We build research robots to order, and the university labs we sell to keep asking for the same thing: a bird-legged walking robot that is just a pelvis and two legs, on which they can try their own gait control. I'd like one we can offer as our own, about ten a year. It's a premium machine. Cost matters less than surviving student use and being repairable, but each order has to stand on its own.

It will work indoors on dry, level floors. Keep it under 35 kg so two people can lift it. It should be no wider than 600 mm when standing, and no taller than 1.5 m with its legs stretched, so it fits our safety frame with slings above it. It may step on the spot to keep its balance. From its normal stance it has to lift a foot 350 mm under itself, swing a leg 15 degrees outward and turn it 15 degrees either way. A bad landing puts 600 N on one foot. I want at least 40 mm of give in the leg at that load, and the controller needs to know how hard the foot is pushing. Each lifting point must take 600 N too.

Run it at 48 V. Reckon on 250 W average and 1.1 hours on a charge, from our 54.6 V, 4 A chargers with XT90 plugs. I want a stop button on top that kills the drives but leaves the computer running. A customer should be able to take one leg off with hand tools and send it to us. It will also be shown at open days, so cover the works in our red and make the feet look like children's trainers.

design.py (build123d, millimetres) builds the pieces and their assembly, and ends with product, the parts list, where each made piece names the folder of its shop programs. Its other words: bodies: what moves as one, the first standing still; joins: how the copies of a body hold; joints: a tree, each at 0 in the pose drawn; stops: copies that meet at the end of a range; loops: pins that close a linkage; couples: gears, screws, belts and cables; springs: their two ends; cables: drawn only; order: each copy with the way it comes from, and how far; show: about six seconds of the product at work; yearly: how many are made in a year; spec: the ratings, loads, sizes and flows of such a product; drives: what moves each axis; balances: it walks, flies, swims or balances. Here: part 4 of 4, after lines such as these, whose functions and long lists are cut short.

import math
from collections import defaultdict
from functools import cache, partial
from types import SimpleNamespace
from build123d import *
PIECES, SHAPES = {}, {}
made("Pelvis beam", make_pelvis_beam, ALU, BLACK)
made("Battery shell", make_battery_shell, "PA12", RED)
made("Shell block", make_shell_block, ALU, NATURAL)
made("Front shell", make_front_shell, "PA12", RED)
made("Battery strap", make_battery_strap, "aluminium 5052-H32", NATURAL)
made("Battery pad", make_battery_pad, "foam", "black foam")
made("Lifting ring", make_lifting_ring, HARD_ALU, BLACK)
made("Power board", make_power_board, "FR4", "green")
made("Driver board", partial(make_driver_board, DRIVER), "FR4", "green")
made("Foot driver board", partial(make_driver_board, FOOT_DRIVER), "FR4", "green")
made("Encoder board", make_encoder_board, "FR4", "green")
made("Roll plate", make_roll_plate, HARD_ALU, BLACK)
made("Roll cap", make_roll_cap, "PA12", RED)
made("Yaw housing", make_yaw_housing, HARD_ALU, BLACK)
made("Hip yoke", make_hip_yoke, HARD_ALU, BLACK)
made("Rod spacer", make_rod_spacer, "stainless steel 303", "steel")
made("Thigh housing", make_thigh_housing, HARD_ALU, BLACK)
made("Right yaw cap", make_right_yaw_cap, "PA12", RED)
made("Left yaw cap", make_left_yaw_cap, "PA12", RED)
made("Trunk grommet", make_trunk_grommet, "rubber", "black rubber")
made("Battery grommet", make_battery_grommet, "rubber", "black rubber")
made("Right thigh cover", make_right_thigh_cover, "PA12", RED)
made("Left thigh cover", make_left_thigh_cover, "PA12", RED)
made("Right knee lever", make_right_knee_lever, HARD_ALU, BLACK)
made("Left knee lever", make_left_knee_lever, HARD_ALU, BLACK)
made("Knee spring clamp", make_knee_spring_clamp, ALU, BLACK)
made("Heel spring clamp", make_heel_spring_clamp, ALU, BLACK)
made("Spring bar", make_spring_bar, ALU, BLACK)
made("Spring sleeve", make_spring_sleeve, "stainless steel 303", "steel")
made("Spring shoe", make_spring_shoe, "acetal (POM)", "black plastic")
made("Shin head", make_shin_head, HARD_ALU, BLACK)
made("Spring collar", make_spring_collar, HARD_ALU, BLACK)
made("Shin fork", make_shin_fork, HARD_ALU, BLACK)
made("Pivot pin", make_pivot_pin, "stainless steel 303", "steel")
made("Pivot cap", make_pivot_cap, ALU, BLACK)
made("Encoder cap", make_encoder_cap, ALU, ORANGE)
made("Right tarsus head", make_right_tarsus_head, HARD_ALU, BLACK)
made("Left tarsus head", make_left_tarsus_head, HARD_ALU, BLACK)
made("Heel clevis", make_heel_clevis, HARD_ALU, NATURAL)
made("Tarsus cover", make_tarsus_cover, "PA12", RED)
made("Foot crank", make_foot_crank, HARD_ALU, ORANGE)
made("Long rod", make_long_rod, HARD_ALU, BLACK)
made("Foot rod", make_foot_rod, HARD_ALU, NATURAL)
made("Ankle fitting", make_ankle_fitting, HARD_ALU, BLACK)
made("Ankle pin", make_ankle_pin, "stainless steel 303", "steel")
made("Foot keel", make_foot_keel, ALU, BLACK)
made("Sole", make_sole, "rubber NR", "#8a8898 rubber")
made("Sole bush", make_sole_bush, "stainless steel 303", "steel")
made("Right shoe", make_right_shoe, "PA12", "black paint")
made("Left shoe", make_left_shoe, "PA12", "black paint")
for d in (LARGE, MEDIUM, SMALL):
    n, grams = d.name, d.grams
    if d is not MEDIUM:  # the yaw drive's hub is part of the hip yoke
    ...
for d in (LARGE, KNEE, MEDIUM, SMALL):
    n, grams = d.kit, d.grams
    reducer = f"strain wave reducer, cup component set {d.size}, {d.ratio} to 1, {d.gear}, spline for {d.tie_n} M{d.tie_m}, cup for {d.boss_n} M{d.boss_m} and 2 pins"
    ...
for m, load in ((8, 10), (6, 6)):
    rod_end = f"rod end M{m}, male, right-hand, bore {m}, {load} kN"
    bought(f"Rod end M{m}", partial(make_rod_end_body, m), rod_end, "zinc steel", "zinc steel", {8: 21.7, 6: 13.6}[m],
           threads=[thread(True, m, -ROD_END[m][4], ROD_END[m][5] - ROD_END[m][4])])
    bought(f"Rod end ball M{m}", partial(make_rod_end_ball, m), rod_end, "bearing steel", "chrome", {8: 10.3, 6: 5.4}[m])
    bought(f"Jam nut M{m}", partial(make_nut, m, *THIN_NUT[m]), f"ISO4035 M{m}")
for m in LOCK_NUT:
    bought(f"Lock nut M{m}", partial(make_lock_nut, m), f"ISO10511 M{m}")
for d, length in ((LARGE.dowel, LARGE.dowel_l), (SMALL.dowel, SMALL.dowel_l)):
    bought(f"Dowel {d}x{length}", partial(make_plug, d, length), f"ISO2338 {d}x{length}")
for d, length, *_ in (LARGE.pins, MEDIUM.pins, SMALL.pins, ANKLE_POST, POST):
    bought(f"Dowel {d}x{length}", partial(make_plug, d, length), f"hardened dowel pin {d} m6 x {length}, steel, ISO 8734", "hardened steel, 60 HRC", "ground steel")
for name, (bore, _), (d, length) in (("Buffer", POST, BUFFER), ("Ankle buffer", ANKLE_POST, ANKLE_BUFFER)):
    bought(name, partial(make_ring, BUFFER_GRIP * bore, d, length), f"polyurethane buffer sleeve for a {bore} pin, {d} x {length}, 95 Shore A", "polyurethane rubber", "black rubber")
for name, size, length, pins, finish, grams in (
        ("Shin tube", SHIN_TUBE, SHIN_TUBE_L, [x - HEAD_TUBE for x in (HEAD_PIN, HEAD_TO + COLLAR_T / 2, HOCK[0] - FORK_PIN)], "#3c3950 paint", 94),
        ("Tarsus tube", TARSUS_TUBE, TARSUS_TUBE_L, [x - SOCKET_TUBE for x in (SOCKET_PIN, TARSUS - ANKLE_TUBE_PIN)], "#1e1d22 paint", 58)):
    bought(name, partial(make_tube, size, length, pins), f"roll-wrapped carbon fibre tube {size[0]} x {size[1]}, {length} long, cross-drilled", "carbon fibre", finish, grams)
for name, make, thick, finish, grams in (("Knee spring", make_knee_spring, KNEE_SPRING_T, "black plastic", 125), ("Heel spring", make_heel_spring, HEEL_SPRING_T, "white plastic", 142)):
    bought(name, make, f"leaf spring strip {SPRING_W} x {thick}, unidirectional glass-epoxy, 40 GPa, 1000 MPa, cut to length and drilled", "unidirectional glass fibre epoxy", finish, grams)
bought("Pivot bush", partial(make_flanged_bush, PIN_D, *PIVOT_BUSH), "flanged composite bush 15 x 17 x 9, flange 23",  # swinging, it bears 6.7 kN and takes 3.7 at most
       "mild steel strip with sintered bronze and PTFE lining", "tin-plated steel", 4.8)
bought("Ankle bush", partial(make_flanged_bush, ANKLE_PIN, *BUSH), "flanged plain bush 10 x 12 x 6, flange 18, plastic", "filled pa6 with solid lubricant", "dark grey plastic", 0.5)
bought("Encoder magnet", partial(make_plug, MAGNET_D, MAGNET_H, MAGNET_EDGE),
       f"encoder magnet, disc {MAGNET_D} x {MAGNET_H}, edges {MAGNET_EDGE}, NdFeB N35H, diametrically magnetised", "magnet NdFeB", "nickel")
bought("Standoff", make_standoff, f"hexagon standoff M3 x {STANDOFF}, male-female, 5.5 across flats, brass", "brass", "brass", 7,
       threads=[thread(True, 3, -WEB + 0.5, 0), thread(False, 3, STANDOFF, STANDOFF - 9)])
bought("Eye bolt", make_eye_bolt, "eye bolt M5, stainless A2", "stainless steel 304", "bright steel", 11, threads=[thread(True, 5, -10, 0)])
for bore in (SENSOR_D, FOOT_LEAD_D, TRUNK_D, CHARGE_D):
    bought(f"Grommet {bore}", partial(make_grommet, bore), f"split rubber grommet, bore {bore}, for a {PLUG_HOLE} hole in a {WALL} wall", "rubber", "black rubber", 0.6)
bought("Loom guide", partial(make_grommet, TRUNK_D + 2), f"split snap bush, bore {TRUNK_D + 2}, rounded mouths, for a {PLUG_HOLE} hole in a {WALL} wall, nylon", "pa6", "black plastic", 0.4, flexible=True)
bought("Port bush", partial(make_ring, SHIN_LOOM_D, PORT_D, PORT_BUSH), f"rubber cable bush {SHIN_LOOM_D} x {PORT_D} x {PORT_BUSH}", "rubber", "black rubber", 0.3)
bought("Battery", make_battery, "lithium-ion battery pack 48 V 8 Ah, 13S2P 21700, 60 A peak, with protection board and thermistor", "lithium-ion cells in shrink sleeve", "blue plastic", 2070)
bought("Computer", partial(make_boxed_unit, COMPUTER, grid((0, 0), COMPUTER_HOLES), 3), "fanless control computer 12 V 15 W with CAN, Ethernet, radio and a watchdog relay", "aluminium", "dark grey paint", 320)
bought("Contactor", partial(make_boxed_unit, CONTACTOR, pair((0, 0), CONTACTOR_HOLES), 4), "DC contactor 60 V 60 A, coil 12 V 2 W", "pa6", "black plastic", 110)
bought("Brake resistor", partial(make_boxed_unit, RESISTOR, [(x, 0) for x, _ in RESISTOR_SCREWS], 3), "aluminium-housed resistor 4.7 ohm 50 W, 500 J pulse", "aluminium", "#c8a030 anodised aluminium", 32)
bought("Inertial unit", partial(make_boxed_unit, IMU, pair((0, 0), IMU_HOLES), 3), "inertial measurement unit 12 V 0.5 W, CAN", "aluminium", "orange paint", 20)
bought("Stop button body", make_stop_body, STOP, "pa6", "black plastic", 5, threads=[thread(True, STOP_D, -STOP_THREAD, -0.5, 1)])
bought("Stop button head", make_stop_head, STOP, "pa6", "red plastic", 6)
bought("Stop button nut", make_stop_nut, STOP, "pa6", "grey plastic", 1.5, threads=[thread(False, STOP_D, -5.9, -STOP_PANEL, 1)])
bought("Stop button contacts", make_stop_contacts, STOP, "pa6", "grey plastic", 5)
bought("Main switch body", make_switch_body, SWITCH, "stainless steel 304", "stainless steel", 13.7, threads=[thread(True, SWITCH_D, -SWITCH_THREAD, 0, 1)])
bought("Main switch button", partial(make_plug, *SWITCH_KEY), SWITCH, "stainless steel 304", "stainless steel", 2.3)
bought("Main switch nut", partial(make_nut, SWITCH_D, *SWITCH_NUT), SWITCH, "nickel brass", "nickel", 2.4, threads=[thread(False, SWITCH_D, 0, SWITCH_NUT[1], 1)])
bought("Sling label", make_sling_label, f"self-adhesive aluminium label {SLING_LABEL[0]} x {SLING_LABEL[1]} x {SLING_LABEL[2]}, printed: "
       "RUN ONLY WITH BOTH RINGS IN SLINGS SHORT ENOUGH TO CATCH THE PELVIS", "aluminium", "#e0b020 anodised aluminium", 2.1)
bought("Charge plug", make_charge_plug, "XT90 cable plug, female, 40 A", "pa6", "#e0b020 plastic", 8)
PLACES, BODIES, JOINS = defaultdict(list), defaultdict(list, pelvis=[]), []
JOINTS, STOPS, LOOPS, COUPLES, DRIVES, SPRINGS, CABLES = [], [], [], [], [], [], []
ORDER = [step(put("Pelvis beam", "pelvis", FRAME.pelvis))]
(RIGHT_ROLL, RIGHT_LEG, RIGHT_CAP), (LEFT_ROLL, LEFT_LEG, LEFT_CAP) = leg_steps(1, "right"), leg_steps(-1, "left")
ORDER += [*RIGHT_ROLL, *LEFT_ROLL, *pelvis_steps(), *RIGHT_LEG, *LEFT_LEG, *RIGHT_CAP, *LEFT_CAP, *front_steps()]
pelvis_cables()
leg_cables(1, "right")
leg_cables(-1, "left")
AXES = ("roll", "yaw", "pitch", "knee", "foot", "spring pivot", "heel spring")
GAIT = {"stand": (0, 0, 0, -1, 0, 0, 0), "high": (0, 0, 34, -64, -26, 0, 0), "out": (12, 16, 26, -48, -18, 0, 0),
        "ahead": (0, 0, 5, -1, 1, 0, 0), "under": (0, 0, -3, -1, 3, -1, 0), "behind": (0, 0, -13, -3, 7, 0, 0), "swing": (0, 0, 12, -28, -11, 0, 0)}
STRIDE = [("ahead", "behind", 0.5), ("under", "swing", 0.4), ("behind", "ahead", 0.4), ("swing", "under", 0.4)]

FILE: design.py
SHOW = [("high", "under", 0.9), ("out", "under", 0.6), *STRIDE, *STRIDE, ("ahead", "behind", 0.5), ("stand", "stand", 0.5)]


@cache
def shape(piece):
    return SHAPES[piece]()


def copies(piece):
    return [place * shape(piece) for place in PLACES[piece]]


if __name__ == "__main__":
    assembly = Compound(children=[
        *copies("Pelvis beam"),  # Pelvis beam
        *copies("Battery shell"),  # Battery shell
        *copies("Shell block"),  # Shell block
        *copies("Front shell"),  # Front shell
        *copies("Battery strap"),  # Battery strap
        *copies("Battery pad"),  # Battery pad
        *copies("Lifting ring"),  # Lifting ring
        *copies("Power board"),  # Power board
        *copies("Driver board"),  # Driver board
        *copies("Foot driver board"),  # Foot driver board
        *copies("Encoder board"),  # Encoder board
        *copies("Roll plate"),  # Roll plate
        *copies("Roll cap"),  # Roll cap
        *copies("Yaw housing"),  # Yaw housing
        *copies("Hip yoke"),  # Hip yoke
        *copies("Rod spacer"),  # Rod spacer
        *copies("Thigh housing"),  # Thigh housing
        *copies("Right yaw cap"),  # Right yaw cap
        *copies("Left yaw cap"),  # Left yaw cap
        *copies("Trunk grommet"),  # Trunk grommet
        *copies("Battery grommet"),  # Battery grommet
        *copies("Right thigh cover"),  # Right thigh cover
        *copies("Left thigh cover"),  # Left thigh cover
        *copies("Right knee lever"),  # Right knee lever
        *copies("Left knee lever"),  # Left knee lever
        *copies("Knee spring clamp"),  # Knee spring clamp
        *copies("Heel spring clamp"),  # Heel spring clamp
        *copies("Spring bar"),  # Spring bar
        *copies("Spring sleeve"),  # Spring sleeve
        *copies("Spring shoe"),  # Spring shoe
        *copies("Shin head"),  # Shin head
        *copies("Spring collar"),  # Spring collar
        *copies("Shin fork"),  # Shin fork
        *copies("Pivot pin"),  # Pivot pin
        *copies("Pivot cap"),  # Pivot cap
        *copies("Encoder cap"),  # Encoder cap
        *copies("Right tarsus head"),  # Right tarsus head
        *copies("Left tarsus head"),  # Left tarsus head
        *copies("Heel clevis"),  # Heel clevis
        *copies("Tarsus cover"),  # Tarsus cover
        *copies("Foot crank"),  # Foot crank
        *copies("Long rod"),  # Long rod
        *copies("Foot rod"),  # Foot rod
        *copies("Ankle fitting"),  # Ankle fitting
        *copies("Ankle pin"),  # Ankle pin
        *copies("Foot keel"),  # Foot keel
        *copies("Sole"),  # Sole
        *copies("Sole bush"),  # Sole bush
        *copies("Right shoe"),  # Right shoe
        *copies("Left shoe"),  # Left shoe
        *copies("Hip output hub"),  # Hip output hub
        *copies("Hip bearing cap"),  # Hip bearing cap
        *copies("Hip clamp disc"),  # Hip clamp disc
        *copies("Hip washer ring"),  # Hip washer ring
        *copies("Hip motor housing"),  # Hip motor housing
        *copies("Hip rotor shaft"),  # Hip rotor shaft
        *copies("Hip rotor spacer"),  # Hip rotor spacer
        *copies("Hip output bearing outer ring"),  # Hip output bearing outer ring
        *copies("Hip output bearing inner ring"),  # Hip output bearing inner ring
        *copies("Hip rotor bearing outer ring"),  # Hip rotor bearing outer ring
        *copies("Hip rotor bearing inner ring"),  # Hip rotor bearing inner ring
        *copies("Hip lip seal"),  # Hip lip seal
        *copies("Hip key"),  # Hip key
        *copies("Hip bore circlip"),  # Hip bore circlip
        *copies("Hip shaft circlip"),  # Hip shaft circlip
        *copies("Yaw bearing cap"),  # Yaw bearing cap
        *copies("Yaw clamp disc"),  # Yaw clamp disc
        *copies("Yaw washer ring"),  # Yaw washer ring
        *copies("Yaw motor housing"),  # Yaw motor housing
        *copies("Yaw rotor shaft"),  # Yaw rotor shaft
        *copies("Yaw rotor spacer"),  # Yaw rotor spacer
        *copies("Yaw output bearing outer ring"),  # Yaw output bearing outer ring
        *copies("Yaw output bearing inner ring"),  # Yaw output bearing inner ring
        *copies("Yaw rotor bearing outer ring"),  # Yaw rotor bearing outer ring
        *copies("Yaw rotor bearing inner ring"),  # Yaw rotor bearing inner ring
        *copies("Yaw lip seal"),  # Yaw lip seal
        *copies("Yaw key"),  # Yaw key
        *copies("Yaw bore circlip"),  # Yaw bore circlip
        *copies("Yaw shaft circlip"),  # Yaw shaft circlip
        *copies("Foot output hub"),  # Foot output hub
        *copies("Foot bearing cap"),  # Foot bearing cap
        *copies("Foot clamp disc"),  # Foot clamp disc
        *copies("Foot washer ring"),  # Foot washer ring
        *copies("Foot motor housing"),  # Foot motor housing
        *copies("Foot rotor shaft"),  # Foot rotor shaft
        *copies("Foot rotor spacer"),  # Foot rotor spacer
        *copies("Foot output bearing outer ring"),  # Foot output bearing outer ring
        *copies("Foot output bearing inner ring"),  # Foot output bearing inner ring
        *copies("Foot rotor bearing outer ring"),  # Foot rotor bearing outer ring
        *copies("Foot rotor bearing inner ring"),  # Foot rotor bearing inner ring
        *copies("Foot key"),  # Foot key
        *copies("Foot bore circlip"),  # Foot bore circlip
        *copies("Foot shaft circlip"),  # Foot shaft circlip
        *copies("Hip circular spline"),  # Hip circular spline
        *copies("Hip flexspline"),  # Hip flexspline
        *copies("Hip wave generator"),  # Hip wave generator
        *copies("Hip stator"),  # Hip stator
        *copies("Hip windings"),  # Hip windings
        *copies("Hip rotor"),  # Hip rotor
        *copies("Knee circular spline"),  # Knee circular spline
        *copies("Knee flexspline"),  # Knee flexspline
        *copies("Knee wave generator"),  # Knee wave generator
        *copies("Knee stator"),  # Knee stator
        *copies("Knee windings"),  # Knee windings
        *copies("Knee rotor"),  # Knee rotor
        *copies("Yaw circular spline"),  # Yaw circular spline
        *copies("Yaw flexspline"),  # Yaw flexspline
        *copies("Yaw wave generator"),  # Yaw wave generator
        *copies("Yaw stator"),  # Yaw stator
        *copies("Yaw windings"),  # Yaw windings
        *copies("Yaw rotor"),  # Yaw rotor
        *copies("Foot circular spline"),  # Foot circular spline
        *copies("Foot flexspline"),  # Foot flexspline
        *copies("Foot wave generator"),  # Foot wave generator
        *copies("Foot stator"),  # Foot stator
        *copies("Foot windings"),  # Foot windings
        *copies("Foot rotor"),  # Foot rotor
        *copies("Rod end M8"),  # Rod end M8
        *copies("Rod end ball M8"),  # Rod end ball M8
        *copies("Jam nut M8"),  # Jam nut M8
        *copies("Rod end M6"),  # Rod end M6
        *copies("Rod end ball M6"),  # Rod end ball M6
        *copies("Jam nut M6"),  # Jam nut M6
        *copies("Lock nut M3"),  # Lock nut M3
        *copies("Lock nut M5"),  # Lock nut M5
        *copies("Lock nut M8"),  # Lock nut M8
        *copies("Dowel 5x12"),  # Dowel 5x12
        *copies("Dowel 2.5x8"),  # Dowel 2.5x8
        *copies("Dowel 4x16"),  # Dowel 4x16
        *copies("Dowel 3x12"),  # Dowel 3x12
        *copies("Dowel 3x8"),  # Dowel 3x8
        *copies("Dowel 6x24"),  # Dowel 6x24
        *copies("Dowel 10x40"),  # Dowel 10x40
        *copies("Buffer"),  # Buffer
        *copies("Ankle buffer"),  # Ankle buffer
        *copies("Shin tube"),  # Shin tube
        *copies("Tarsus tube"),  # Tarsus tube
        *copies("Knee spring"),  # Knee spring
        *copies("Heel spring"),  # Heel spring
        *copies("Pivot bush"),  # Pivot bush
        *copies("Ankle bush"),  # Ankle bush
        *copies("Encoder magnet"),  # Encoder magnet
        *copies("Standoff"),  # Standoff
        *copies("Eye bolt"),  # Eye bolt
        *copies("Grommet 2.5"),  # Grommet 2.5
        *copies("Grommet 4"),  # Grommet 4
        *copies("Grommet 6"),  # Grommet 6
        *copies("Grommet 8"),  # Grommet 8
        *copies("Loom guide"),  # Loom guide
        *copies("Port bush"),  # Port bush
        *copies("Battery"),  # Battery
        *copies("Computer"),  # Computer
        *copies("Contactor"),  # Contactor
        *copies("Brake resistor"),  # Brake resistor
        *copies("Inertial unit"),  # Inertial unit
        *copies("Stop button body"),  # Stop button body
        *copies("Stop button head"),  # Stop button head
        *copies("Stop button nut"),  # Stop button nut
        *copies("Stop button contacts"),  # Stop button contacts
        *copies("Main switch body"),  # Main switch body
        *copies("Main switch button"),  # Main switch button
        *copies("Main switch nut"),  # Main switch nut
        *copies("Sling label"),  # Sling label
        *copies("Charge plug"),  # Charge plug
        *copies("Button screw M4x12"),  # Button screw M4x12
        *copies("Button screw M4x25"),  # Button screw M4x25
        *copies("Button screw M4x8"),  # Button screw M4x8
        *copies("Button screw M5x20"),  # Button screw M5x20
        *copies("Button screw M5x25"),  # Button screw M5x25
        *copies("Button screw M5x30"),  # Button screw M5x30
        *copies("Button screw M6x20"),  # Button screw M6x20
        *copies("Button screw M6x25"),  # Button screw M6x25
        *copies("Cap screw M2.5x10"),  # Cap screw M2.5x10
        *copies("Cap screw M2.5x8"),  # Cap screw M2.5x8
        *copies("Cap screw M3x10"),  # Cap screw M3x10
        *copies("Cap screw M3x12"),  # Cap screw M3x12
        *copies("Cap screw M3x16"),  # Cap screw M3x16
        *copies("Cap screw M3x20"),  # Cap screw M3x20
        *copies("Cap screw M3x40"),  # Cap screw M3x40
        *copies("Cap screw M3x8"),  # Cap screw M3x8
        *copies("Cap screw M4x12"),  # Cap screw M4x12
        *copies("Cap screw M4x55"),  # Cap screw M4x55
        *copies("Cap screw M4x8"),  # Cap screw M4x8
        *copies("Cap screw M5x12"),  # Cap screw M5x12
        *copies("Cap screw M5x20"),  # Cap screw M5x20
        *copies("Cap screw M6x20"),  # Cap screw M6x20
        *copies("Cap screw M8x35"),  # Cap screw M8x35
        *copies("Cap screw M8x40"),  # Cap screw M8x40
        *copies("Countersunk screw M3x10"),  # Countersunk screw M3x10
        *copies("Set screw M4x6"),  # Set screw M4x6
        *copies("Set screw M5x10"),  # Set screw M5x10
    ])

product = {
    "name": "Bird-legged electric biped",
    "yearly": 10,
    "pieces": {name: PIECES[name] for name in PLACES},
    "bodies": BODIES,
    "joins": JOINS,
    "joints": JOINTS,
    "stops": STOPS,
    "loops": LOOPS,
    "couples": COUPLES,
    "springs": SPRINGS,
    "drives": DRIVES,
    "balances": True,
    # 48 V, 60 A peak: battery, 7 mm lead, power board. Its 40 A fuse and the contactor (two 5 mm leads) feed the drive rail.
    #   The rail first fills through 50 ohm, and the contactor closes at 90% of the battery's voltage. The drivers report the rail, so a welded contact is seen.
    #   Braking charges the battery; from 56.5 V a chopper switches the 4.7 ohm resistor (3 mm lead) across the rail, which takes 680 W.
    # Drive rail: six outputs with 15 A fuses; each 6 mm cable carries a power pair on XT30 plugs, and the bus's three cores. On each side:
    #   first cable: roll driver, and on from it to the yaw driver; second, through the front sleeve: knee driver, and on from its 2.5 A fuse through
    #   the shin tube to the foot driver; third, through the rear sleeve: pitch driver. The drivers limit their mean draw: pitch and knee to 12 A, roll 9, yaw 5, foot 2.
    #   Phase currents, rated and peak: roll and pitch 12 and 33 A, knee 16.5 and 39 A, yaw 6 and 15 A, foot 3 and 12 A.
    # Logic line, 48 V, 2 A: fed ahead of the contactor through its own fuse, 1.1 ohm of damping and the main switch (3 mm lead), so the counts outlast a stop.
    # Bus: the logic line and a CAN pair, in one chain for each leg from the power board to roll, yaw, pitch, knee and foot, with 120 ohm at both ends.
    # 12 V, 3 A: converter on the power board, from the logic line. It feeds computer (4 mm lead, with both buses) and inertial unit (3 mm lead), and the
    #   contactor's coil (2.5 mm lead) through both contacts of the stop button (4 mm lead) and the computer's watchdog relay (2.5 mm lead):
    #   so the stop button cuts all drives until the computer is told to start again, and the main switch cuts everything.
    # 12 V and 3.3 V, 0.2 A: converters on each driver, from the logic line; its rotor encoder, and by 2.5 mm leads the spring pivot's (knee) and the hock's (foot).
    # Each motor's three leads and its thermistor's two are soldered into its driver, which derates it when hot. There are no brakes and no fans.
    # The battery stays in, and the yellow plug charges it at 54.6 V, 4 A.
    "cables": CABLES,
    "order": ORDER,
    "show": [{"move": {f"{s} {axis}": value for s, pose in (("right", right), ("left", left)) for axis, value in zip(AXES, GAIT[pose])}, "seconds": seconds}
             for right, left, seconds in SHOW],
    "spec": {"grams": 30600, "volts": 48, "watts": 250, "run_hours": 1.1,
             "loads": [{"on": "Sole-1", "newtons": 600, "way": [0, 0, 1]}, {"on": "Lifting ring-1", "newtons": 600, "way": [0, 0, 1]}]},  # twice the weight
}
